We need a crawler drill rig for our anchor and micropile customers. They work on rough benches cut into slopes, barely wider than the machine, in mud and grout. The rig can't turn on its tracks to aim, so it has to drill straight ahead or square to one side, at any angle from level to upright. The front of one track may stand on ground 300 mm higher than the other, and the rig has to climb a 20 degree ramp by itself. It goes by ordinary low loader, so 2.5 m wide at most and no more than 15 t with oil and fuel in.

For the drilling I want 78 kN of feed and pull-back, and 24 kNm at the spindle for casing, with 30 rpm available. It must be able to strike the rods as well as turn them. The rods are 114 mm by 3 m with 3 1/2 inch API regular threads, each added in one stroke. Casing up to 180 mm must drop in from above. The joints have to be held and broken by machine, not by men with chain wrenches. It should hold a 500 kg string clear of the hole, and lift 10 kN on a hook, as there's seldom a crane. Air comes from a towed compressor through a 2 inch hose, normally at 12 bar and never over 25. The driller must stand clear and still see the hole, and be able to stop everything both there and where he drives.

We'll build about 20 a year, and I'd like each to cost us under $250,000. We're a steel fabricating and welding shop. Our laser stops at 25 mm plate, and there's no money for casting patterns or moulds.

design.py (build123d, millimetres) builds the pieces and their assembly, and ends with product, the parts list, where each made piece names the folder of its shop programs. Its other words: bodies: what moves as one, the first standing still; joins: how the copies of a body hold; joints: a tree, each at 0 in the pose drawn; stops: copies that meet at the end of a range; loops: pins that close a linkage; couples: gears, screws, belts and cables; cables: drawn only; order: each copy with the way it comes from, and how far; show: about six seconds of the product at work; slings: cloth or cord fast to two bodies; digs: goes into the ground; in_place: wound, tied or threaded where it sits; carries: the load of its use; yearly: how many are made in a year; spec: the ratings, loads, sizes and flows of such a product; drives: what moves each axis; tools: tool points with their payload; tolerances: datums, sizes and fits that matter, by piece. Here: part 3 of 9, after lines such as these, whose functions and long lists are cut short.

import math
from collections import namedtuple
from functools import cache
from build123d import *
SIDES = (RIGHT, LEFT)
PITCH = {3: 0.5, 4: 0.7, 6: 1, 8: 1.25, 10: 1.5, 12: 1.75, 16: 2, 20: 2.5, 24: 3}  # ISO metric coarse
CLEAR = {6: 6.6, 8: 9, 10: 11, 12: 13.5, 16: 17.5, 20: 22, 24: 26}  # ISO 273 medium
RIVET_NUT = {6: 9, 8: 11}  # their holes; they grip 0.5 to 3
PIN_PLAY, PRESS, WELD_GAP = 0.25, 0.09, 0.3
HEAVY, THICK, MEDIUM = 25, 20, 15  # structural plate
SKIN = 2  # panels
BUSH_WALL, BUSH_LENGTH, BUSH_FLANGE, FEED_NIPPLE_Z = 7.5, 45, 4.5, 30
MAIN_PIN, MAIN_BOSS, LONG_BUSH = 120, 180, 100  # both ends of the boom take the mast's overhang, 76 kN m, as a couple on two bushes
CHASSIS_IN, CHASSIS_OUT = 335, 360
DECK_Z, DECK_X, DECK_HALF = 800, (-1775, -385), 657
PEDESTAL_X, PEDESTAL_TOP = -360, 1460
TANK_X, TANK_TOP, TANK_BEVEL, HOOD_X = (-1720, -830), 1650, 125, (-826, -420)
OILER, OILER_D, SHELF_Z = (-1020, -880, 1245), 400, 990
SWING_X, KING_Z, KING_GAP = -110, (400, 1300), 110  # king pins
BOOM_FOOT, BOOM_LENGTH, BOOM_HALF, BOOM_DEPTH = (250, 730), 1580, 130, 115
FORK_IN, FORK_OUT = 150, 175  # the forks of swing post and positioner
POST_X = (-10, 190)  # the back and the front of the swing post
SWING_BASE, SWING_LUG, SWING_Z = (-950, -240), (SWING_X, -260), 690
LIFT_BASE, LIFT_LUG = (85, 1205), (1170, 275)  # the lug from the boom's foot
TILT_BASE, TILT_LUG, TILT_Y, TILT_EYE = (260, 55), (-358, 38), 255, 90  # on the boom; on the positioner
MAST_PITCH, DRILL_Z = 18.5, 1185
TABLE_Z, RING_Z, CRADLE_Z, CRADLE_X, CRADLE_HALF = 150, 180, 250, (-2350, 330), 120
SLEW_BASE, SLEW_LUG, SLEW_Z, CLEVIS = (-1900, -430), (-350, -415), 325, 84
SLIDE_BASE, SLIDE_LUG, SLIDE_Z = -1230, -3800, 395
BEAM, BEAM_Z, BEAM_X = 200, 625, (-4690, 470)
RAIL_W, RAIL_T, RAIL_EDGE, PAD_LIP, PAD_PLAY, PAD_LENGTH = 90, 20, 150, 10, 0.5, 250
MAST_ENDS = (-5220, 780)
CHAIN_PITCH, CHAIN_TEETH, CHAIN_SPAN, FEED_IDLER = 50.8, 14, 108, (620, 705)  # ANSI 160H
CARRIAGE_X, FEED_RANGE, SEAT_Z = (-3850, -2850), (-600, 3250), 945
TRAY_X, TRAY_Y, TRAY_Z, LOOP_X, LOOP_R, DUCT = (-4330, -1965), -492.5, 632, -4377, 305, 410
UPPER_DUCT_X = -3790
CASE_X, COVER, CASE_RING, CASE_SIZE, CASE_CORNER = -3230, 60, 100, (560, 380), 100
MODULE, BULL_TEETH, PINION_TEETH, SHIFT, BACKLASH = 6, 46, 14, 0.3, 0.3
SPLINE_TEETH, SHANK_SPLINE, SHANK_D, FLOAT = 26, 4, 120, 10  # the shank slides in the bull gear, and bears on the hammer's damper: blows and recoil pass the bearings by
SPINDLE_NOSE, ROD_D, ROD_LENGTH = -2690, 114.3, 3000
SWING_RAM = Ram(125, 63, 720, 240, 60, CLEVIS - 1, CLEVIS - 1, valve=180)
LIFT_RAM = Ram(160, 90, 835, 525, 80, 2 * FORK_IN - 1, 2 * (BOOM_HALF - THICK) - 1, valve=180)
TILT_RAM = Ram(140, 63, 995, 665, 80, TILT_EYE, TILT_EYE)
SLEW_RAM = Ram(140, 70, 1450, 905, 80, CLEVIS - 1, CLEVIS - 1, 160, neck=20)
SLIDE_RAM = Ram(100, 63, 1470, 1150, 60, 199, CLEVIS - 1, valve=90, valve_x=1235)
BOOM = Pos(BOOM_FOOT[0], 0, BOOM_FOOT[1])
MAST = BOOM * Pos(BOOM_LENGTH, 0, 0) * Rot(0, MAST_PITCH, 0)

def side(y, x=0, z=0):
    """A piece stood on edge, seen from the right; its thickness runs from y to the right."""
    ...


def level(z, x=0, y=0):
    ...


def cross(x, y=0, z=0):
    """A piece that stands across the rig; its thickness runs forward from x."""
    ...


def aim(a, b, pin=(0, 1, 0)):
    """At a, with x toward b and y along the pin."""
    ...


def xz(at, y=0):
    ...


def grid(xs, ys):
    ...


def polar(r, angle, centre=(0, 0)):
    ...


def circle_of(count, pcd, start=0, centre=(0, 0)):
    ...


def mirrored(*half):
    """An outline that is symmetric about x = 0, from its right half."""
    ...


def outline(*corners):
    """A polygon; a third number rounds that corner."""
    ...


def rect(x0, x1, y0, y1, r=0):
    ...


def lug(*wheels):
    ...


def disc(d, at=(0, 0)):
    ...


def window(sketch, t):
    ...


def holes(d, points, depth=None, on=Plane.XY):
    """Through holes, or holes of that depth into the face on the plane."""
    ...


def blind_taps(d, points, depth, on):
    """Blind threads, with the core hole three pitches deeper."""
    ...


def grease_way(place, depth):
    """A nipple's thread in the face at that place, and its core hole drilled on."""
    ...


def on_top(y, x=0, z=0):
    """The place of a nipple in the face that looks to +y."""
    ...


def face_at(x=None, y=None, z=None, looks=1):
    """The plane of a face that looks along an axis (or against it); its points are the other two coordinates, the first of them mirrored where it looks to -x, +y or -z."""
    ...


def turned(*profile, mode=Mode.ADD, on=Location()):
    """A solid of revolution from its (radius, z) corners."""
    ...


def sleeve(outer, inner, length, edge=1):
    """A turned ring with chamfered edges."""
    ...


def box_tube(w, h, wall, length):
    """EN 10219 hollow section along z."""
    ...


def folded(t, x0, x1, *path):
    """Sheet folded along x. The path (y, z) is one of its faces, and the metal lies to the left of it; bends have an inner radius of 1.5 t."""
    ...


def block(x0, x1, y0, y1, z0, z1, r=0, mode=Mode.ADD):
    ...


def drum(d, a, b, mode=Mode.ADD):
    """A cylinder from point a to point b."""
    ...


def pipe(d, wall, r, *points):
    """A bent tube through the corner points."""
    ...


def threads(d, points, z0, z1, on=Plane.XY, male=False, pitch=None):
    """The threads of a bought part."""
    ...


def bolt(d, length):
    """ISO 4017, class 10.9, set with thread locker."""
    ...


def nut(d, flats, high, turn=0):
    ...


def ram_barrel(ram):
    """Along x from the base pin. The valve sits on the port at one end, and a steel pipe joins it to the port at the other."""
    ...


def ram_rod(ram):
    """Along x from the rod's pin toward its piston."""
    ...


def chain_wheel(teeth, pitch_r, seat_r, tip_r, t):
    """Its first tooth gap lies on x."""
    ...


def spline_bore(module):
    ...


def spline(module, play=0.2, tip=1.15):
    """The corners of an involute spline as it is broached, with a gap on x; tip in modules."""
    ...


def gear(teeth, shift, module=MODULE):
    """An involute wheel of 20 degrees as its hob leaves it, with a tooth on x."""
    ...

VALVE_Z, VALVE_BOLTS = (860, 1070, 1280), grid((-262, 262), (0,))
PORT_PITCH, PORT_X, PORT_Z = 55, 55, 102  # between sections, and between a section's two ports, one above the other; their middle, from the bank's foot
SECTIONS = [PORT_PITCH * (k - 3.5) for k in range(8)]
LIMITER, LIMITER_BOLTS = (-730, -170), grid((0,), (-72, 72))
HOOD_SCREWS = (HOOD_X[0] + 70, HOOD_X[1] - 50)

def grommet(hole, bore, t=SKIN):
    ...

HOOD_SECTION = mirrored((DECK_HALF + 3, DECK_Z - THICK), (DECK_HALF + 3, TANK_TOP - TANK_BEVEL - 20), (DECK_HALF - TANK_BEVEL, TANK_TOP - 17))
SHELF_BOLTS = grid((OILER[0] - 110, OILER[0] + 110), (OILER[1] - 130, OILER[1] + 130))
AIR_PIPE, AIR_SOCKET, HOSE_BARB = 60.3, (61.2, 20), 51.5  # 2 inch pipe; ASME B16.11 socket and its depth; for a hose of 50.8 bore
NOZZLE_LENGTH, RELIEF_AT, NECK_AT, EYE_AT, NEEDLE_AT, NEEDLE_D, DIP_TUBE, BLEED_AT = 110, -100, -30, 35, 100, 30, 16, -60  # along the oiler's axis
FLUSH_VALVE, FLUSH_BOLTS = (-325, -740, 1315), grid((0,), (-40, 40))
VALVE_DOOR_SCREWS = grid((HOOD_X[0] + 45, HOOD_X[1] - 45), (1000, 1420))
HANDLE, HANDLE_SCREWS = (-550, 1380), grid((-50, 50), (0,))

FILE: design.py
def hose_barb(z):
    """The corners of a tail for the 2 inch hose, from z outward."""
    return [(r, z + 16 * k + dz) for k in range(3) for r, dz in ((HOSE_BARB / 2 - 1.5, 0), (HOSE_BARB / 2 - 1.5, 6), (HOSE_BARB / 2, 6))] + [(HOSE_BARB / 2 - 1.5, z + 50), (21, z + 50)]


def make_hose_tail():
    with BuildPart() as part:
        r, deep = AIR_SOCKET[0] / 2, AIR_SOCKET[1]
        turned((r, 0), (38, 0), (38, deep + 6), *hose_barb(deep + 10), (21, deep), (r, deep))
    return part.part


def make_valve_bracket():
    with BuildPart() as part:
        x, y, z = FLUSH_VALVE
        extrude(outline((x - 55, -CHASSIS_OUT), (x + 95, -CHASSIS_OUT), (x + 55, y - 75, 15), (x - 55, y - 75, 15)), THICK)
        holes(CLEAR[12], [(x + u, y + v) for u, v in FLUSH_BOLTS])
    return part.part


def make_flushing_valve():
    """Shuts off the air to the rods and vents them; the driller works it from the desk."""
    with BuildPart() as part:
        block(-50, 50, -65, 65, 0, 120, r=12)
        drum(HOSE_BARB, (0, -115, 65), (0, 0, 65))
        drum(39, (0, 0, 65), (0, 115, 65))
        block(-45, 45, -35, 35, 120, 175, r=8)  # actuator
        holes(33, [(0, 65)], on=Plane.XZ)
        holes(12, FLUSH_BOLTS, 20, face_at(z=0, looks=-1))
    return part.part


def make_oiler_cap():
    with BuildPart() as part:
        turned((24, -12), (30, -12), (30, 20), (38, 20), (38, 45), (0, 48), (0, 20), (24, 20))
    return part.part


def make_relief_valve():
    """Its ring lifts it by hand, to vent the oiler before the cap comes off."""
    with BuildPart() as part:
        turned((6, -12), (NEEDLE_D / 2, -12), (NEEDLE_D / 2, 14), (12, 16), (12, 44), (3, 48), (3, 52), (0, 52), (0, 14), (6, 14))
        with Locations(side(0, 0, 60)):
            Torus(10, 1.5)
    return part.part


def make_oiler_eye():
    with BuildPart() as part:
        r = OILER_D / 2
        extrude(lug((-50, r - 15), (50, r - 15), (0, r + 40, 28)), 8)
        window(disc(OILER_D), 8)
        holes(36, [(0, r + 38)])
    return part.part


def make_oiler_saddle():
    with BuildPart() as part:
        extrude(outline(*mirrored((160, SHELF_Z + 12 - OILER[2]), (115, -150))), 8)
        window(disc(OILER_D), 8)
    return part.part


def make_oiler_foot():
    with BuildPart() as part:
        extrude(rect(OILER[0] - 135, OILER[0] + 135, OILER[1] - 165, OILER[1] + 165, 10), 12)
        holes(12, SHELF_BOLTS)
    return part.part


def make_air_valve():
    with BuildPart() as part:
        r, deep = AIR_SOCKET[0] / 2, AIR_SOCKET[1]
        turned((r, 0), (45, 0), (45, 50), (58, 65), (58, 125), (42, 140), *hose_barb(140), (21, deep), (r, deep))
        drum(30, (-55, 0, 95), (-85, 0, 95))
        block(-92, -84, -14, 14, 80, 250)
    return part.part


def make_valve_hood():
    with BuildPart() as part:
        folded(3, *HOOD_X, *HOOD_SECTION)
        holes(CLEAR[6], [(x, DECK_Z - THICK / 2) for x in HOOD_SCREWS], on=Plane.XZ)
        holes(RIVET_NUT[6], VALVE_DOOR_SCREWS, on=Plane.XZ)
        extrude(side(1000) * rect(HOOD_X[0] + 65, HOOD_X[1] - 65, 960, 1440, 20), 2000, mode=Mode.SUBTRACT)
    return part.part


def make_valve_hood_front():
    with BuildPart() as part:
        extrude(outline(*HOOD_SECTION[1:-1], (-DECK_HALF - 3, DECK_Z + 5), (-CHASSIS_OUT - 70, DECK_Z + 5), (-CHASSIS_OUT - 70, PEDESTAL_TOP + 20, 30), (CHASSIS_OUT + 70, PEDESTAL_TOP + 20, 30), (CHASSIS_OUT + 70, DECK_Z + 5), (DECK_HALF + 3, DECK_Z + 5)), 3)
    return part.part

def make_valve_door_frame():
    with BuildPart() as part:
        extrude(rect(HOOD_X[0] + 4, HOOD_X[1] - 4, 900, 1495, 5), 4)
        window(rect(HOOD_X[0] + 65, HOOD_X[1] - 65, 960, 1440, 20), 4)
        holes(CLEAR[6], VALVE_DOOR_SCREWS)
    return part.part


def make_valve_door():
    with BuildPart() as part:
        extrude(rect(HOOD_X[0] + 30, HOOD_X[1] - 30, 930, 1460, 5), SKIN)
        holes(CLEAR[6], VALVE_DOOR_SCREWS + [(HANDLE[0] + x, HANDLE[1] + y) for x, y in HANDLE_SCREWS])
    return part.part


def make_door_catch():
    with BuildPart() as part:
        block(-20, 20, -14, 14, 0, SKIN + 0.5, r=4)
        block(-9, 9, -38, 9, SKIN + 0.5, SKIN + 3.5, r=6)
        turned((0, 0), (8, 0), (8, 9), (6, 11), (0, 11))
        block(-18, 18, -2, 2, 9, 20, r=1.5)
    return part.part


def make_bow_handle():
    with BuildPart() as part:
        a, b = HANDLE_SCREWS
        pipe(12, 3, 15, (*a, 0), (*a, 40), (*b, 40), (*b, 0))
    return part.part


def make_valve_bank():
    with BuildPart() as part:
        block(-285, 285, -25, 25, 0, 15)
        block(-240, 240, -55, 55, 0, 130, r=6)
        with Locations(*((x, 0, 165) for x in SECTIONS)):
            Box(45, 70, 70)
        with Locations(*((x, PORT_Z, PORT_X) for x in SECTIONS)):
            Box(45, 2 * (PORT_Z - 54), 24)
        holes(CLEAR[12], VALVE_BOLTS)
    return part.part


def make_stability_limiter():
    with BuildPart() as part:
        block(-45, 45, -58, 58, 0, 45, r=8)
        block(-20, 20, -85, 85, 0, 6, r=8)
        holes(CLEAR[8], LIMITER_BOLTS)
    return part.part


# ---------------------------------------------------------------- swing post, boom and positioner
EAR_T = 40
EAR_Z = [z + HEAVY + (KING_GAP - EAR_T) / 2 for z in KING_Z]
POST_Z = (EAR_Z[0] + EAR_T, EAR_Z[1])
RING_OUTER_BOLTS, RING_INNER_BOLTS = circle_of(20, 550, 9), circle_of(24, 410, 7.5)
TILT_INNER, TILT_OUTER, TABLE_BACK = TILT_Y - TILT_EYE / 2 - 0.5, TILT_Y + TILT_EYE / 2 + 1, -400
SLEW_BOSS, SLEW_BOSS_TOP = 140, SLEW_Z - CLEVIS / 2
TILT_SLEEVE = 170  # both tilt cylinders bear on its ends, with 51 kN m each
DOG, DOG_SCREW = (12, 8), 60  # the set screw in its middle: dog point and length
BOSS_NIPPLE = on_top(MAIN_BOSS / 2, z=FORK_IN - 5)
BOOM_BOSSES = [BOOM * side(FORK_IN - 5), BOOM * side(FORK_IN - 5, BOOM_LENGTH) * Rot(0, 0, -90)]  # their nipples look out of the boom's open ends


def slew_plate(t):
    extrude(lug((0, 0, 345), (*SLEW_LUG, 105)), t)
    holes(SLEW_BOSS + WELD_GAP, [SLEW_LUG])


def make_post_side():
    with BuildPart() as part:
        (x, z), (back, front) = BOOM_FOOT, POST_X
        extrude(outline((back, POST_Z[0]), (230, POST_Z[0]), (x + 125, z - 100, 70), (x + 125, z + 85, 70), (front, 900, 60), (front, POST_Z[1]), (back, POST_Z[1])), HEAVY)
        holes(80, [LIFT_BASE])
        holes(MAIN_PIN, [BOOM_FOOT])
    return part.part


def make_post_back():
    """Runs from ear to ear, and takes the king pins' side forces when the mast lies across."""
    with BuildPart() as part:
        extrude(rect(-FORK_IN, FORK_IN, *POST_Z), HEAVY)
    return part.part


def make_post_ear():
    with BuildPart() as part:
        extrude(lug((SWING_X, 0, 105), (POST_X[0], -FORK_OUT), (POST_X[1], -FORK_OUT), (POST_X[1], FORK_OUT), (POST_X[0], FORK_OUT)), EAR_T)
        window(rect(70, 260, -115, 115, 70), EAR_T)
        holes(150 + WELD_GAP, [(SWING_X, 0)])
    return part.part


def make_swing_lever():
    with BuildPart() as part:
        extrude(lug((170, -FORK_OUT), (0, -FORK_OUT), (*SWING_LUG, 60), (170, -FORK_OUT - 25)), HEAVY)
        holes(60, [SWING_LUG])
    return part.part


def make_boom_side():
    with BuildPart() as part:
        extrude(lug((0, 0, 125), (420, -50, 125), (BOOM_LENGTH, 0, 118), (*TILT_BASE, 120)), THICK)
        extrude(lug((LIFT_LUG[0] - 700, 100), (LIFT_LUG[0] + 55, 100), (*LIFT_LUG, 80)), THICK)
        holes(80, [LIFT_LUG])
        holes(MAIN_BOSS + WELD_GAP, [(0, 0), (BOOM_LENGTH, 0)])
        holes(TILT_SLEEVE + WELD_GAP, [TILT_BASE])
    return part.part


def make_boom_top():
    with BuildPart() as part:
        extrude(rect(355, BOOM_LENGTH - 50, THICK - BOOM_HALF, BOOM_HALF - THICK), MEDIUM)
    return part.part


def make_boom_belly():
    with BuildPart() as part:
        extrude(rect(20, BOOM_LENGTH - 20, THICK - BOOM_HALF, BOOM_HALF - THICK), MEDIUM)
    return part.part


def make_boom_boss():
    with BuildPart() as part:
        sleeve(MAIN_BOSS, MAIN_PIN + 2 * BUSH_WALL, 2 * FORK_IN - 10)
        grease_way(BOSS_NIPPLE, 30)
    return part.part


def make_tilt_sleeve():
    with BuildPart() as part:
        r, length = TILT_SLEEVE / 2, 2 * TILT_INNER
        turned((41, 0), (60, 0), (r, 50), (r, length - 50), (60, length), (41, length), (40, length - 1), (40, 1))
        holes(16, [(0, TILT_INNER)], TILT_SLEEVE / 2 - 35, face_at(y=TILT_SLEEVE / 2))
    return part.part


def make_dog_screw():
    with BuildPart() as part:
        turned((0, 0), (DOG[0] / 2, 0), (DOG[0] / 2, DOG[1]), (8, DOG[1] + 2), (8, DOG_SCREW), (0, DOG_SCREW))
    return part.part


def make_positioner_side():
    with BuildPart() as part:
        extrude(lug((0, 0, 115), (240, TABLE_Z - 20), (240, TABLE_Z), (TILT_LUG[0], TABLE_Z), (TILT_LUG[0] - 10, TILT_LUG[1] - 5, 72)), HEAVY)
        holes(80, [TILT_LUG])
        holes(MAIN_PIN, [(0, 0)])
    return part.part


def make_tilt_boss():
    with BuildPart() as part:
        sleeve(120, 80, TILT_INNER - FORK_OUT)
    return part.part


def make_tilt_cheek():
    # With the positioner's side it forms a fork round the rod's eye
    with BuildPart() as part:
        extrude(lug((*TILT_LUG, 70), (100, TABLE_Z - 25), (100, TABLE_Z), (TABLE_BACK, TABLE_Z)), HEAVY)
        holes(80, [TILT_LUG])
    return part.part


def make_slew_table():
    with BuildPart() as part:
        for s in SIDES:
            extrude(rect(TABLE_BACK, 0, s * (FORK_IN - 5), s * (TILT_OUTER + HEAVY + 5), 10), RING_Z - TABLE_Z)
        slew_plate(RING_Z - TABLE_Z)
        holes(CLEAR[16], RING_OUTER_BOLTS)
        holes(40, RING_INNER_BOLTS[::6])  # to retighten the inner ring's screws as the mast swings past
        holes(200, [(0, 0)])
    return part.part


def make_slew_lever():
    # A collar round the slewing ring, whose arm takes the thrust of the mast's swing cylinder
    with BuildPart() as part:
        slew_plate(60)
        holes(606, [(0, 0)])
    return part.part


def make_slew_boss():
    with BuildPart() as part:
        sleeve(SLEW_BOSS, SLEW_RAM.pin, SLEW_BOSS_TOP - TABLE_Z)
    return part.part


def make_slewing_ring_outer():
    with BuildPart() as part:
        turned((240.1, 0), (300, 0), (300, 60), (240.1, 60), (240.1, 45), (250.1, 35), (240.1, 25))
        holes(16, RING_OUTER_BOLTS, 40, face_at(z=0, looks=-1))
    return part.part


def make_slewing_ring_inner():
    with BuildPart() as part:
        turned((175, 10), (240, 10), (240, 25), (250, 35), (240, 45), (240, 70), (175, 70))
        holes(CLEAR[20], RING_INNER_BOLTS)
        holes(33, RING_INNER_BOLTS, 24, face_at(z=10, looks=-1))
    return part.part


def make_swing_barrel():
    return ram_barrel(SWING_RAM)


def make_swing_rod():
    return ram_rod(SWING_RAM)


def make_lift_barrel():
    return ram_barrel(LIFT_RAM)


def make_lift_rod():
    return ram_rod(LIFT_RAM)


def make_tilt_barrel():
    return ram_barrel(TILT_RAM)


def make_tilt_rod():
    return ram_rod(TILT_RAM)


def make_slew_barrel():
    return ram_barrel(SLEW_RAM)


def make_slew_rod():
    return ram_rod(SLEW_RAM)


def make_slide_barrel():
    return ram_barrel(SLIDE_RAM)


def make_slide_rod():
    return ram_rod(SLIDE_RAM)


# ---------------------------------------------------------------- cradle and mast
BEAM_LOW, BEAM_TOP = BEAM_Z - BEAM / 2, BEAM_Z + BEAM / 2
PAD_HALF, PAD_Y = RAIL_T / 2 + PAD_PLAY + PAD_LIP, RAIL_EDGE + 23
LOW_RAIL_Z, TOP_RAIL_Z = BEAM_LOW - RAIL_T / 2, BEAM_TOP + RAIL_T / 2
CRADLE_TOP, CARRIAGE_Z = LOW_RAIL_Z - PAD_HALF, TOP_RAIL_Z + PAD_HALF
CRADLE_PADS, CARRIAGE_PADS = (CRADLE_X[0] + 140, CRADLE_X[1] - 140), (CARRIAGE_X[0] + 140, CARRIAGE_X[1] - 140)
PAD_BOLTS, SLEW_EYE = (-90, 0, 90), 70
SHIM, SPACER_HALF = 3, PAD_Y - RAIL_EDGE - PAD_PLAY
SPACER = cross(0)  # the bar lies along the rail
CHAIN_R = CHAIN_PITCH / 2 / math.sin(math.pi / CHAIN_TEETH)
FEED_DRIVE = (FEED_IDLER[0] - CHAIN_SPAN * CHAIN_PITCH, FEED_IDLER[1])
FEED_BOLTS = circle_of(12, 222, 15)
FEED_SPLINE, TENSION_BLOCK = 2.5, 40  # the spline's module
TAKE_UP, TENSION_SCREW, CHAIN_WAY = (-10, 65), 150, (36, 600)  # the idler's travel, more than a pair of links needs; half width and floor of the chain's way at its end
CHEEK_OUT, HUB_HALF = BEAM / 2 + MEDIUM, 95
FEED_NIPPLE, IDLER_NIPPLE, SPACER_NIPPLE = on_top(55, z=FEED_NIPPLE_Z), on_top(55, z=62), on_top(SPACER_HALF, PAD_BOLTS[2] / 2)
TOP_BOLTS, FOOT_BOLTS = grid((-143, 143), (560, 710)), grid((-140, 140), (520, 625, 730))
STRAP_BOLTS, LIFT_BOSS = grid((-5090,), [560 + 52 * k for k in range(4)]), (-4632, 660)
BUFFER, BUFFER_GIVE, BUFFER_Y, STOP_T, STOP_HIGH = 40, 10, 88, 30, 60  # when the rubber has given so much, the carriage lands on steel
STOP_Z = BEAM_TOP + RAIL_T + STOP_HIGH / 2
STRIP_X, STRIP_LENGTH, STRIP_HOLE, STRIP_BOLTS = [-4060 + 1000 * k for k in range(5)], 990, 10, grid((-250, 250), (-44, 44))
STOP_X = (CARRIAGE_X[0] + FEED_RANGE[0] - BUFFER, CARRIAGE_X[1] + FEED_RANGE[1] + BUFFER)
TRAY_HALF, DUCT_HALF, DUCT_HIGH = 172.5, 162.5, 135
ROOF_X, RIB_Y, RIB_T, SKID, SKID_X = (-800, 120), 130, 6, (160, 80), (-4250, -3890)
DRAG_BOLTS, COUPLING_X = grid((275,), (-127, 127)), 90
LOWER_DUCT_X, SHELF_TOP = TRAY_X[1] - DUCT, TRAY_Z + 2 * LOOP_R - 90
HOSE_ROW, DRAG_HOSES = (-109, -72, -32, 11, 60, 106), (32, 32, 38, 38, 50, 22)  # hammer 3/4 inch, rotation 1 inch, air 1 1/2 inch, leak oil 1/2 inch
CLIP_Y, CLIP_T, CLIP_HOLE, RIGHT_CLIP, CLAMP_CLIPS, TOP_CLIPS = 155, 10, 76, -350, (-950, 360), (-1400, -3200, -4150)
CLIPS = [MAST * Pos(x, 0, BEAM_Z) * Rot(turn, 0, 0) * cross(-CLIP_T / 2) for turn, xs in ((180, [RIGHT_CLIP]), (0, CLAMP_CLIPS + TOP_CLIPS)) for x in xs]


def pads(xs, z):
    """Places on both rails, with y pointing away from the beam."""
    return [MAST * Pos(x, s * PAD_Y, z) * Rot(0, 0, 90 - 90 * s) for x in xs for s in SIDES]


def pad_bolts(xs):
    return [(x + dx, s * PAD_Y) for x in xs for s in SIDES for dx in PAD_BOLTS]


def chain_pins():
    arcs = [(FEED_DRIVE, 90, 1), (FEED_IDLER, 270, -1)]
    points = []
    for centre, start, way in arcs:
        points += [polar(CHAIN_R, start + 360 * k / CHAIN_TEETH, centre) for k in range(CHAIN_TEETH // 2)]
        points += [(centre[0] + way * k * CHAIN_PITCH, centre[1] - way * CHAIN_R) for k in range(CHAIN_SPAN)]
    return points


def make_cradle_base():
    with BuildPart() as part:
        extrude(outline(*((x, y, *r) for y, x, *r in mirrored((CRADLE_HALF, CRADLE_X[0]), (CRADLE_HALF, -420, 100), (240, -110, 120), (240, 110, 120), (110, 240, 120)))), HEAVY)
        holes(20, RING_INNER_BOLTS)
        holes(160, [(0, 0)])
    return part.part


def make_cradle_side():
    with BuildPart() as part:
        low, high = CRADLE_Z + HEAVY, CRADLE_TOP - HEAVY
        extrude(outline((CRADLE_X[0], low), (200, low), (200, 370, 30), (CRADLE_X[1], high - 25), (CRADLE_X[1], high), (CRADLE_X[0], high)), THICK)
        holes(60, [(SLIDE_BASE, SLIDE_Z)])
    return part.part


def make_cradle_diaphragm():
    # Stands across the cradle over the slewing ring's most loaded screws
    with BuildPart() as part:
        extrude(rect(THICK - CRADLE_HALF, CRADLE_HALF - THICK, CRADLE_Z + HEAVY, CRADLE_TOP - HEAVY), THICK)
    return part.part


def make_cradle_top():
    """Open over the slewing ring, for the welder."""
    with BuildPart() as part:
        wide = PAD_Y + 25
        extrude(outline(*((x, y, *r) for y, x, *r in mirrored((wide, CRADLE_X[0], 10), (wide, CRADLE_X[0] + 290, 10), (CRADLE_HALF + 15, CRADLE_X[0] + 360), (CRADLE_HALF + 15, CRADLE_X[1] - 310), (wide, CRADLE_X[1] - 270, 10), (wide, CRADLE_X[1], 10)))), HEAVY)
        window(rect(-170, 170, -80, 80, 30), HEAVY)
        holes(16, pad_bolts(CRADLE_PADS))
    return part.part


def make_cradle_rib():
    with BuildPart() as part:
        low, high = SLEW_Z + CLEVIS / 2 + HEAVY, CRADLE_TOP - HEAVY
        extrude(outline((CRADLE_HALF, low), (CRADLE_HALF + 20, low), (PAD_Y + 22, high - 30), (PAD_Y + 22, high), (CRADLE_HALF, high)), MEDIUM)
    return part.part


def make_slew_bracket():
    with BuildPart() as part:
        x, y = SLEW_BASE
        extrude(lug((x + SLEW_EYE, -CRADLE_HALF), (CRADLE_X[0], -CRADLE_HALF), (CRADLE_X[0], -CRADLE_HALF - 25), (x, y, SLEW_EYE)), HEAVY)
        holes(SLEW_RAM.pin, [SLEW_BASE])
    return part.part


def make_bracket_rib():
    """Closes the front of the swing cylinder's bracket, and leads its thrust past the cradle's wall into base and top."""
    with BuildPart() as part:
        y, high = -CRADLE_HALF, CRADLE_TOP - HEAVY
        extrude(outline((y, CRADLE_Z), (y - 80, CRADLE_Z), (y - 80, SLEW_Z + CLEVIS / 2 + HEAVY + 10), (y - 15, high), (y, high)), HEAVY)
    return part.part


def make_slide_pad():
    """A wear strip, above or below a rail."""
    with BuildPart() as part:
        extrude(rect(-PAD_LENGTH / 2, PAD_LENGTH / 2, -55, SPACER_HALF, 3), PAD_LIP)
        holes(CLEAR[16], grid(PAD_BOLTS, (0,)))
    return part.part


def make_pad_spacer():
    # Guides on the rail's edge: its wide holes let it be set to the rail as built, and follow its wear
    with BuildPart() as part:
        half = PAD_HALF - PAD_LIP - SHIM / 2
        block(-SPACER_HALF, SPACER_HALF, -half, half, -PAD_LENGTH / 2, PAD_LENGTH / 2)
        holes(22, grid((0,), PAD_BOLTS), on=Plane.XZ)
        grease_way(SPACER.inverse() * SPACER_NIPPLE, 2 * SPACER_HALF)
    return part.part


def make_pad_shim():
    # Sets the play between the strips: a thinner one takes up their wear
    with BuildPart() as part:
        extrude(rect(-PAD_LENGTH / 2, PAD_LENGTH / 2, 2 - SPACER_HALF, SPACER_HALF, 3), SHIM)
        holes(CLEAR[16], grid(PAD_BOLTS, (0,)))
    return part.part


def make_keeper():
    with BuildPart() as part:
        extrude(rect(-PAD_LENGTH / 2, PAD_LENGTH / 2, -55, 25, 6), THICK)
        holes(CLEAR[16], grid(PAD_BOLTS, (0,)))
    return part.part


def make_mast_beam():
    with BuildPart() as part:
        box_tube(BEAM, BEAM, 10, BEAM_X[1] - BEAM_X[0])
        holes(8, [(y, x + dx - BEAM_X[0]) for x in STRIP_X for dx, y in STRIP_BOLTS], 10.5, face_at(y=BEAM / 2))
    return part.part


def make_top_rail():
    with BuildPart() as part:
        block(-RAIL_W / 2, RAIL_W / 2, -RAIL_T / 2, RAIL_T / 2, -4640, BEAM_X[1])
    return part.part


def make_lower_rail():
    with BuildPart() as part:
        block(-RAIL_W / 2, RAIL_W / 2, -RAIL_T / 2, RAIL_T / 2, -3550, 390)
    return part.part


def make_slide_lug():
    with BuildPart() as part:
        x, low = SLIDE_LUG, SLIDE_Z - 62
        extrude(outline((x + 220, BEAM_LOW), (x + 220, BEAM_LOW - 30), (x + 62, BEAM_LOW - 55, 20), (x + 62, low, 50), (x - 62, low, 50), (x - 80, BEAM_LOW)), HEAVY)
        holes(60, [(SLIDE_LUG, SLIDE_Z)])
    return part.part


def make_mast_skid():
    """Under the beam, behind the slide's lugs."""
    with BuildPart() as part:
        box_tube(*SKID, 6, SKID_X[1] - SKID_X[0])
    return part.part


def top_cheek():
    x, z = FEED_DRIVE
    extrude(outline((MAST_ENDS[0], BEAM_LOW), (-4560, BEAM_LOW), (-4560, BEAM_TOP), (x + 190, BEAM_TOP), (x + 90, z + 145, 90), (x - 90, z + 145, 90), (x - 180, BEAM_TOP + 25), (MAST_ENDS[0], BEAM_TOP + 25)), MEDIUM)
    holes(12, STRAP_BOLTS)


def make_bearing_cheek():
    with BuildPart() as part:
        top_cheek()
        holes(110 + WELD_GAP, [FEED_DRIVE])
    return part.part


def make_motor_cheek():
    with BuildPart() as part:
        top_cheek()
        holes(130, [FEED_DRIVE])
        holes(12, [(FEED_DRIVE[0] + x, FEED_DRIVE[1] + y) for x, y in FEED_BOLTS])
    return part.part


def make_cheek_strap():
    with BuildPart() as part:
        extrude(rect(STRAP_BOLTS[0][0] - 35, STRAP_BOLTS[0][0] + 35, BEAM_LOW + 5, BEAM_TOP + 20, 8), 12)
        holes(CLEAR[12], STRAP_BOLTS)
    return part.part


def make_lifting_boss():
    with BuildPart() as part:
        sleeve(100, 60, 20)
    return part.part


def make_feed_bearing_boss():
    with BuildPart() as part:
        sleeve(110, 60 + 2 * BUSH_WALL, 50)
        grease_way(FEED_NIPPLE, 25)
    return part.part


def make_mast_top_plate():
    with BuildPart() as part:
        extrude(rect(-170, 170, BEAM_LOW, BEAM_TOP + 25, 10), THICK)
        holes(CLEAR[16], TOP_BOLTS)
    return part.part


def make_idler_cheek():
    """Slotted, to tension the chain."""
    with BuildPart() as part:
        x, z = FEED_IDLER
        extrude(outline((400, BEAM_LOW), (MAST_ENDS[1], BEAM_LOW), (MAST_ENDS[1], BEAM_TOP + 30), (x + 70, z + 110, 70), (x - 60, z + 110, 70), (BEAM_X[1] + 10, BEAM_TOP), (400, BEAM_TOP)), MEDIUM)
        window(lug(*((x + end, z, 30) for end in TAKE_UP)), MEDIUM)
    return part.part


def make_tension_block():
    """Carries the idler's pin; a screw pushes it along the slot."""
    with BuildPart() as part:
        extrude(rect(-50, 70, -50, 50, 10), TENSION_BLOCK)
        holes(60, [(0, 0)])
    return part.part


def make_tension_lug():
    with BuildPart() as part:
        extrude(rect(-TENSION_BLOCK / 2, 35, -30, 30), 40)
        holes(20, [(0, 0)])
    return part.part


def make_tension_screw():
    with BuildPart() as part:
        extrude(disc(20), TENSION_SCREW)
    return part.part


def make_nut_m20():
    return nut(20, 30, 10, 30)


def make_mast_foot_flange():
    """Notched for the chain, as the idler is taken up."""
    with BuildPart() as part:
        extrude(rect(-170, 170, 485, 765, 15), THICK)
        window(rect(-CHAIN_WAY[0], CHAIN_WAY[0], CHAIN_WAY[1], 800, 15), THICK)
        holes(CLEAR[20], FOOT_BOLTS)
    return part.part


def make_feed_stop():
    """Stands on a top rail, beside the chain's way; x points toward the carriage."""
    with BuildPart() as part:
        near, horn, far, reach = BUFFER_Y - 26, BUFFER_Y + 30, RAIL_EDGE - 4, BUFFER - BUFFER_GIVE
        extrude(level(-STOP_HIGH / 2) * outline((-STOP_T, near), (0, near), (0, horn), (reach, horn), (reach, far), (-STOP_T, far)), STOP_HIGH)
        holes(10, [(BUFFER_Y, 0)], STOP_T, face_at(x=0))
    return part.part


def make_chain_strip():
    # The slack run of the feed chain slides on it; its wide holes let it grow in the sun
    with BuildPart() as part:
        extrude(rect(-STRIP_LENGTH / 2, STRIP_LENGTH / 2, -58, 58, 5), RAIL_T)
        holes(STRIP_HOLE, STRIP_BOLTS)
    return part.part


def make_buffer():
    with BuildPart() as part:
        turned((0, -18), (5, -18), (5, 0), (25, 0), (25, BUFFER - 6), (20, BUFFER), (0, BUFFER))
    return part.part


def make_tray_bracket():
    with BuildPart() as part:
        top = TRAY_Z - 4
        extrude(outline((-BEAM / 2, top), (TRAY_Y - TRAY_HALF, top), (TRAY_Y - TRAY_HALF, top - 35, 15), (-BEAM / 2, top - 65)), 10)
    return part.part


def make_hose_clip():
    """Holds two pairs of hoses to the beam, between the ways of carriage and cradle."""
    with BuildPart() as part:
        extrude(lug((BEAM / 2, 40), (BEAM / 2, -40), (CLIP_Y, 0, 50)), CLIP_T)
        holes(CLIP_HOLE, [(CLIP_Y, 0)])
    return part.part


def make_clip_grommet():
    return grommet(CLIP_HOLE, 64, CLIP_T)


def make_tray():
    with BuildPart() as part:
        folded(4, *TRAY_X, (-TRAY_HALF, 50), (-TRAY_HALF, -4), (TRAY_HALF, -4), (TRAY_HALF, 50))
        holes(CLEAR[8], [(LOWER_DUCT_X + x, y) for x, y in DRAG_BOLTS])
    return part.part


def make_hose_duct():
    """Covers the end of the drag chain; the couplings are reached through its sides."""
    with BuildPart() as part:
        folded(4, 0, DUCT, (DUCT_HALF, 0), (DUCT_HALF, DUCT_HIGH), (-DUCT_HALF, DUCT_HIGH), (-DUCT_HALF, 0))
        extrude(side(200) * rect(240, DUCT - 25, 20, DUCT_HIGH - 30, 12), 400, mode=Mode.SUBTRACT)
    return part.part


@cache
def make_chain_wheel():
    with BuildPart() as part:
        chain_wheel(CHAIN_TEETH, CHAIN_R + 0.1, 14.5, CHAIN_R + 12, HEAVY)
        holes(110 + WELD_GAP, [(0, 0)])
    return part.part


def make_idler_hub():
    with BuildPart() as part:
        sleeve(110, 60 + 2 * BUSH_WALL, 2 * HUB_HALF)
        grease_way(IDLER_NIPPLE, 25)
    return part.part


def make_feed_hub():
    with BuildPart() as part:
        sleeve(110, spline_bore(FEED_SPLINE), 2 * HUB_HALF)
        window(outline(*spline(FEED_SPLINE)), 2 * HUB_HALF)
    return part.part


def make_feed_motor():
    with BuildPart() as part:
        turned((35.1, -19.5), (64.8, -19.5), (64.8, 0), (127, 0), (127, 18), (92, 18), (92, 190), (75, 200), (75, 250), (62, 255), (62, 370), (0, 370), (0, 120), (55.1, 120), (55.1, 79.8), (35.1, 79.8))
        block(-45, 45, -92, -50, 265, 365, r=8)  # counterbalance and relief valves
        holes(CLEAR[12], FEED_BOLTS)
    return part.part


def make_feed_shaft():
    with BuildPart() as part:
        drum(60 - PIN_PLAY, (0, 0, -CHEEK_OUT - 150), (0, 0, 119.8))
        drum(110, (0, 0, 80), (0, 0, 119.8))
        drum(70, (0, 0, HUB_HALF + 0.5 - CHEEK_OUT), (0, 0, 80))
        extrude(Pos(0, 0, 5 - HUB_HALF - CHEEK_OUT) * outline(*spline(FEED_SPLINE, -0.05, 1)), 2 * HUB_HALF)
    return part.part


def make_feed_chain():
    with BuildPart() as part:
        pins = chain_pins()
        edges = [[], []]
        for a, b in zip(pins, pins[1:] + pins[:1]):
            way = math.degrees(math.atan2(b[1] - a[1], b[0] - a[0]))
            for edge, turn in zip(edges, (-90, 90)):
                edge += [polar(wide, way + turn, polar(CHAIN_PITCH * f, way, a)) for f, wide in ((0.15, 22), (0.5, 16), (0.85, 22))]
        strand = Face(Wire.make_polygon(edges[0]), [Wire.make_polygon(edges[1])])
        for z in (-30, 16):
            extrude(Pos(0, 0, z) * strand, 14, dir=(0, 0, 1))
        with Locations(*pins):
            Cylinder(14.3, 40)
    return part.part


def make_drag_chain():
    with BuildPart() as part:
        r, mid = LOOP_R - 45, TRAY_Z + LOOP_R
        joints = [(LOOP_X + (LOWER_DUCT_X + 45 - LOOP_X) * k / 18, mid - r) for k in range(18, 0, -1)]
        joints += [polar(r, 270 - 22.5 * k, (LOOP_X, mid)) for k in range(9)]
        joints += [(LOOP_X + (UPPER_DUCT_X + 45 - LOOP_X) * k / 6, mid + r) for k in range(1, 7)]
        for k, (a, b) in enumerate(zip(joints, joints[1:])):
            link = lug((*a, 45 - k % 2), (*b, 45 - k % 2))
            extrude([side(s * 138 + 9.5 - 3 * (k % 2)) * link for s in SIDES], 19 - 6 * (k % 2))
            if k % 3 == 1:
                with Locations(*(aim(xz(a), xz(b)) * Pos(55, 0, z) for z in (-37, 37))):
                    Box(30, 280, 10)
        with Locations(*(side(s * 147, *joint) for joint in joints for s in SIDES)):
            Cylinder(12, 6)
        for x, z in ((LOWER_DUCT_X, TRAY_Z), (UPPER_DUCT_X, SHELF_TOP)):
            block(x + 20, x + COUPLING_X, -140, 140, z, z + 88)
            block(x + 20, x + 300, -140, 140, z, z + 8)
            holes(CLEAR[8], [(x + dx, y) for dx, y in DRAG_BOLTS], 8, face_at(z=z + 8))
        with BuildLine() as run:
            Line((LOWER_DUCT_X + 30, 0, mid - r), (LOOP_X, 0, mid - r))
            ThreePointArc((LOOP_X, 0, mid - r), (LOOP_X - r, 0, mid), (LOOP_X, 0, mid + r))
            Line((LOOP_X, 0, mid + r), (UPPER_DUCT_X + 30, 0, mid + r))
        add([Pos(0, y) * Solid.sweep(cross(LOWER_DUCT_X + 30, 0, mid - r) * disc(d), run.wire()) for y, d in zip(HOSE_ROW, DRAG_HOSES)])
    return part.part


def make_nut_m8():
    return nut(8, 13, 6.8)


# ---------------------------------------------------------------- carriage and drill head
HEAD = MAST * cross(CASE_X, 0, DRILL_Z)
CASE_LENGTH = 2 * COVER + CASE_RING
CASE_FOOT_Z = DRILL_Z - CASE_SIZE[1] / 2 - HEAVY
HEAD_BOLTS = grid((CASE_X - 45, CASE_X + CASE_LENGTH + 45), (-190, -100, 100, 190))
PINION_ANGLES, MOTOR_TURNS = (30, 150, 210, 330), (45, -45, 45, -45)
PINIONS = [polar(MODULE * (BULL_TEETH + PINION_TEETH) / 2, a) for a in PINION_ANGLES]
COVER_BOLTS = [*grid((-252, 252), (-70, 70)), *grid((-175, 175), (-167, 167)), (0, -170), (0, 170)]
MOTOR_PILOT, MOTOR_BOLTS = (127, 12), grid((0,), (-90.5, 90.5))  # SAE C two-bolt flange
HAMMER_BOLTS, SWIVEL_BOLTS = grid((-45, 45), (-125, 125)), circle_of(4, 250, 45)
MAIN_BEARING, PINION_BEARING, SEAL = (160, 220, 38), (65, 120, 23), (160, 185, 10)
GEAR_WIDTH, PINION_WIDTH, SEAT_PLAY, JOURNAL_GRIP = 80, 84, 0.06, 0.04
CAGE_ROOM, PINION_SHOULDER, COVER_GAP = (204, 7), 100, 2  # behind a taper cup; the bore behind a pinion's bearing; under the covers
CUP_SHIM, PINION_FLOAT = 1, 0.3  # behind each taper cup, chosen for 0.05 of preload; behind each pinion bearing
CUP_DEPTH, PINION_DEPTH = MAIN_BEARING[2] + CUP_SHIM, PINION_BEARING[2] + PINION_FLOAT
DOWEL, DOWELS = 14, grid((-252, 252), (0,))  # ISO 2338 m6 in H7, reamed through covers and foot into the ring
SOLE, SOLE_BOLTS, SOLE_DOWELS = face_at(y=-CASE_SIZE[1] / 2, looks=-1), grid((-90, 90), (25, 75)), grid((-140, 140), (CASE_RING / 2,))
MANIFOLD, MANIFOLD_BOLTS, MANIFOLD_SIZE = on_top(CASE_SIZE[1] / 2, z=CASE_RING / 2), grid((-110, 110), (0,)), (90, 80)  # its half width and height
OIL_PLUGS = [Plane((155, CASE_SIZE[1] / 2, CASE_RING / 2), z_dir=(0, 1, 0)), Plane((-CASE_SIZE[0] / 2, -76, CASE_RING / 2), z_dir=(-1, 0, 0))]  # filler with breather, and drain
SHANK_TAIL, SHANK_TEETH, SHANK_COLLAR = (90, -45), (40, 180), (160, 20)  # diameter and end; from and to; diameter and length
SHANK_NECK, NECK_BLEND, COLLAR_BLEND, THREAD_NECK, THREAD_BLENDS = 93, 25, 8, 102, (30, 10)  # every step of the shank is blended, against the blows
COLLAR_Z = CASE_LENGTH + FLOAT + NECK_BLEND  # the blend never reaches the bull gear
MOTOR_SHAFT, MOTOR_SPLINE = 50, 1.75  # the spline's module
NOSE_D, ROD_THREAD, NOSE_PITCH, NOSE_LENGTH = 112, 90, 6, 90

NOSE = SPINDLE_NOSE - CASE_X
FLUSH_Z, STARTER_LENGTH = 350, 1500
SUB_LENGTH, SUB_NECK = 505, 230  # at the end of the feed its neck lies in the rocking clamp, and the rod in the fixed one
DOG_X = FEED_IDLER[0] - 81 * CHAIN_PITCH
GUARD_BOLTS = grid((DOG_X + 10, DOG_X + 130), (0,))
PEDESTAL_Y = -300


def pinion_place(k):
    """Turned so that its teeth mesh with the bull gear."""
    a = PINION_ANGLES[k]
    return HEAD * Pos(*PINIONS[k], COVER) * Rot(0, 0, a + 180 + 180 / PINION_TEETH + a * BULL_TEETH / PINION_TEETH)


def motor_place(k):
    return HEAD * Pos(*PINIONS[k]) * Rot(0, 0, MOTOR_TURNS[k])


def case_outline(gap=0):
    return rect(-CASE_SIZE[0] / 2, CASE_SIZE[0] / 2, gap - CASE_SIZE[1] / 2, CASE_SIZE[1] / 2, CASE_CORNER)


def on_foot(points):
    """Points of the ring's sole, as the mast's x and y."""
    return [(CASE_X + COVER + z, x) for x, z in points]


def cover():
    """z = COVER is the face toward the gears."""
    extrude(case_outline(COVER_GAP), COVER)
    inside = face_at(z=COVER)
    holes(MAIN_BEARING[1] + SEAT_PLAY, [(0, 0)], CUP_DEPTH, inside)
    holes(CAGE_ROOM[0], [(0, 0)], MAIN_BEARING[2] + CAGE_ROOM[1], inside)
    holes(DOWEL, DOWELS)  # through, for the reamer; the open ends are filled with sealant
    holes(SEAL[1], [(0, 0)])
    holes(PINION_BEARING[1], PINIONS, PINION_DEPTH, inside)
    holes(CLEAR[12], COVER_BOLTS)


def race(size, outer, taper=False):
    """One ring of a rolling bearing; the back of a taper cup lies on z = 0."""
    bore, d, width = size
    r, seat, edge = (bore + d) / 4 + (0.05 if outer else -0.05), (d if outer else bore) / 2, -1 if outer else 1
    track = [(r - 5, 0), (r + 5, width)] if taper else [(r, 0), (r, width / 2 - 4), (r + 4, width / 2), (r, width / 2 + 4), (r, width)]
    with BuildPart() as part:
        turned(*track, (seat + edge, width), (seat, width - 1), (seat, 1), (seat + edge, 0))
    return part.part


def drill_pipe(d, box, length, neck=60):
    """A box thread behind, the rods' pin thread in front."""
    end, depth = length + NOSE_LENGTH, box_depth(box)
    turned((box / 2, 0), (d / 2, 0), (d / 2, length - neck - 30), (ROD_D / 2, length - neck), (ROD_D / 2, length), (ROD_THREAD / 2, length), (ROD_THREAD / 2, end), (20, end), (20, depth), (box / 2, depth))


def box_depth(box):
    """The shank butts on the floor of the sub, and so passes on its blows; the rods meet at their shoulders."""
    return NOSE_LENGTH if box == NOSE_D else NOSE_LENGTH + 5


def pipe_threads(box, length=None):
    female = threads(box, [(0, 0)], 0, box_depth(box), pitch=NOSE_PITCH)
    return female + threads(ROD_THREAD, [(0, 0)], length, length + NOSE_LENGTH, male=True, pitch=NOSE_PITCH) if length else female


def make_carriage_plate():
    with BuildPart() as part:
        extrude(rect(*CARRIAGE_X, PEDESTAL_Y, PAD_Y + 40, 20), HEAVY)
        holes(16, pad_bolts(CARRIAGE_PADS))
    return part.part


def make_carriage_web():
    with BuildPart() as part:
        low = CARRIAGE_Z + HEAVY
        extrude(outline((CARRIAGE_X[0] + 60, low), (CARRIAGE_X[1] - 20, low), (CARRIAGE_X[1] - 20, low + 40), (CASE_X + CASE_LENGTH + 80, SEAT_Z), (CASE_X - 330, SEAT_Z), (CARRIAGE_X[0] + 60, low + 40)), THICK)
        holes(80, [(x, low + 82) for x in (CASE_X - 200, CASE_X + 100)])
    return part.part


def make_head_seat():
    with BuildPart() as part:
        extrude(rect(CASE_X - 330, CASE_X + CASE_LENGTH + 85, -230, 230, 20), CASE_FOOT_Z - SEAT_Z)
        holes(20, HEAD_BOLTS)
        for s in SIDES:
            (x0, y), (x1, _) = on_foot(SOLE_BOLTS[2:])
            window(rect(x0 - 24, x1 + 24, s * (y - 24), s * (y + 24), 20), CASE_FOOT_Z - SEAT_Z)  # for the heads of the gear case's bolts
        holes(CLEAR[12], GUARD_BOLTS)
    return part.part


def make_chain_dog():
    """Its teeth stand between the rollers of the feed chain."""
    with BuildPart() as part:
        top = FEED_IDLER[1] + CHAIN_R
        extrude(rect(DOG_X - CHAIN_PITCH / 2 - 5, DOG_X + 5.5 * CHAIN_PITCH + 5, CARRIAGE_Z + HEAVY, top + 12), HEAVY)
        for k in range(6):
            window(lug((DOG_X + k * CHAIN_PITCH, top, 14.5), (DOG_X + k * CHAIN_PITCH, top + 40, 22)), HEAVY)
    return part.part


def make_chain_guard():
    """Keeps the chain down in the dog, and unbolts to let it out."""
    with BuildPart() as part:
        high = round(SEAT_Z - FEED_IDLER[1] - CHAIN_R - 16)
        block(-HEAVY / 2, HEAVY / 2, -high, 0, DOG_X - 25, DOG_X + 280)
        blind_taps(12, [(0, x) for x, y in GUARD_BOLTS], 24, face_at(y=0))
    return part.part


def make_chain_pedestal():
    with BuildPart() as part:
        extrude(rect(CARRIAGE_X[0] + 30, CARRIAGE_X[0] + 280, CARRIAGE_Z + HEAVY, SHELF_TOP - 12), 12)
    return part.part


def make_pedestal_gusset():
    with BuildPart() as part:
        y, low, high = PEDESTAL_Y + 30, CARRIAGE_Z + HEAVY, SHELF_TOP - 12
        extrude(outline((y, low), (y - 25, low), (y - 150, high - 25), (y - 150, high), (y, high)), 12)
    return part.part


def make_chain_shelf():
    with BuildPart() as part:
        extrude(outline((CARRIAGE_X[0] + 20, -245), (CARRIAGE_X[0] + 20, -430), (UPPER_DUCT_X - 5, TRAY_Y - TRAY_HALF), (UPPER_DUCT_X + DUCT + 5, TRAY_Y - TRAY_HALF), (UPPER_DUCT_X + DUCT + 5, TRAY_Y + TRAY_HALF), (CARRIAGE_X[0] + 300, -245)), 12)
        holes(CLEAR[8], [(UPPER_DUCT_X + x, TRAY_Y + y) for x, y in DRAG_BOLTS])
    return part.part


def make_chain_roof():
    """Guides the upper run of the drag chain."""
    with BuildPart() as part:
        top = DUCT_HIGH + 4
        folded(4, *ROOF_X, (DUCT_HALF + 10, top - 50), (DUCT_HALF + 10, top), (-DUCT_HALF - 10, top), (-DUCT_HALF - 10, top - 50))
    return part.part


def make_roof_rib():
    with BuildPart() as part:
        extrude(outline((ROOF_X[0], 0), (ROOF_X[1], 0), (ROOF_X[1] - 200, 20), (ROOF_X[0], 20, 5)), RIB_T)
    return part.part


def make_case_ring():
    # The oil bath round the gears; the covers go on with flange sealant, the dowels go in with retaining compound.
    with BuildPart() as part:
        extrude(case_outline(), CASE_RING)
        holes(304, [(0, 0)])
        holes(PINION_BEARING[1] + 2, PINIONS)
        for z, looks in ((0, -1), (CASE_RING, 1)):
            blind_taps(12, COVER_BOLTS, 28, face_at(z=z, looks=looks))
            holes(DOWEL, DOWELS, 20, face_at(z=z, looks=looks))
        blind_taps(24, SOLE_BOLTS, 40, SOLE)
        holes(DOWEL, SOLE_DOWELS, 20, SOLE)
        blind_taps(12, MANIFOLD_BOLTS, 24, Plane(MANIFOLD))
        for face in OIL_PLUGS:
            holes(20, [(0, 0)], 22, face)
            holes(20 - PITCH[20], [(0, 0)], 90, face)
    return part.part


def make_case_foot():
    with BuildPart() as part:
        extrude(rect(CASE_X - 80, CASE_X + CASE_LENGTH + 80, -225, 225, 20), HEAVY)
        holes(CLEAR[20], HEAD_BOLTS)
        holes(CLEAR[24], on_foot(SOLE_BOLTS))
        holes(DOWEL, on_foot(SOLE_DOWELS))
    return part.part


def make_rear_cover():
    with BuildPart() as part:
        cover()
        holes(PINION_SHOULDER, PINIONS)
        outside = face_at(z=0, looks=-1)
        holes(MOTOR_PILOT[0], PINIONS, MOTOR_PILOT[1], outside)
        blind_taps(16, [polar(y, a + 90, p) for a, p in zip(MOTOR_TURNS, PINIONS) for _, y in MOTOR_BOLTS], 28, outside)
        blind_taps(16, HAMMER_BOLTS, 28, outside)
    return part.part


def make_front_cover():
    with BuildPart() as part:
        cover()
        holes(PINION_SHOULDER, PINIONS, PINION_BEARING[2] + 3, face_at(z=COVER))
        blind_taps(12, SWIVEL_BOLTS, 20, face_at(z=0, looks=-1))
    return part.part


def make_spindle():
    """The shank, drawn forward: its collar pulls on the flushing head, or its tail is pushed back on the hammer's damper. Hollow from the port forward."""
    with BuildPart() as part:
        r, nose, tip = SHANK_D / 2, NOSE_D / 2, NOSE + NOSE_LENGTH
        tail, end, rim, front = SHANK_TAIL[0] / 2, SHANK_TAIL[1], SHANK_COLLAR[0] / 2, COLLAR_Z + SHANK_COLLAR[1]
        neck, waist = SHANK_NECK / 2, THREAD_NECK / 2
        turned((0, end), (tail - 2, end), (tail, end + 2), (tail, SHANK_TEETH[0]), (neck, SHANK_TEETH[0]), (neck, COLLAR_Z, NECK_BLEND), (rim, COLLAR_Z), (rim, front), (r, front, COLLAR_BLEND), (r, NOSE - 25),
               (waist, NOSE - 9, THREAD_BLENDS[0]), (waist, NOSE + 7, THREAD_BLENDS[1]), (nose, NOSE + 12), (nose, tip - 5), (nose - 5, tip), (20, tip), (20, FLUSH_Z - 25), (0, FLUSH_Z - 25))
        extrude(Pos(0, 0, SHANK_TEETH[0]) * gear(SPLINE_TEETH, 0, SHANK_SPLINE), SHANK_TEETH[1] - SHANK_TEETH[0])
        holes(24, [(0, FLUSH_Z)], on=Plane.XZ)
    return part.part


def make_dowel():
    with BuildPart() as part:
        turned((0, 0), (5.6, 0), (DOWEL / 2, 1.4), (DOWEL / 2, 38.6), (5.6, 40), (0, 40))
    return part.part


def make_oil_plug():
    with BuildPart() as part:
        add(bolt(20, 20))
    return part.part


def make_breather():
    with BuildPart() as part:
        add(bolt(20, 20))
        turned((0, 12), (7, 12), (7, 22), (16, 22), (16, 36), (12, 40), (0, 40))
    return part.part


def make_bearing_shim():
    # Comes in steps of 0.05; the stack is measured, and the shims are picked to suit
    with BuildPart() as part:
        extrude(disc(MAIN_BEARING[1] - 0.5), CUP_SHIM)
        holes(CAGE_ROOM[0], [(0, 0)])
    return part.part


def make_bull_gear():
    """Its hubs run in the taper bearings and the seals; the shank is splined into it."""
    with BuildPart() as part:
        bore, hub, low = spline_bore(SHANK_SPLINE) / 2, (MAIN_BEARING[0] + JOURNAL_GRIP) / 2, (CASE_LENGTH - GEAR_WIDTH) / 2
        half = [(bore, 2), (bore + 1, 1), (hub - 1, 1), (hub, 2), (hub, COVER), (hub + 10, COVER)]
        turned(*half, *((r, CASE_LENGTH - z) for r, z in reversed(half)))
        extrude(Pos(0, 0, low) * Face(gear(BULL_TEETH, -SHIFT).outer_wire(), [Wire.make_circle(hub)]), GEAR_WIDTH, dir=(0, 0, 1))
        window(outline(*spline(SHANK_SPLINE)), CASE_LENGTH)
    return part.part
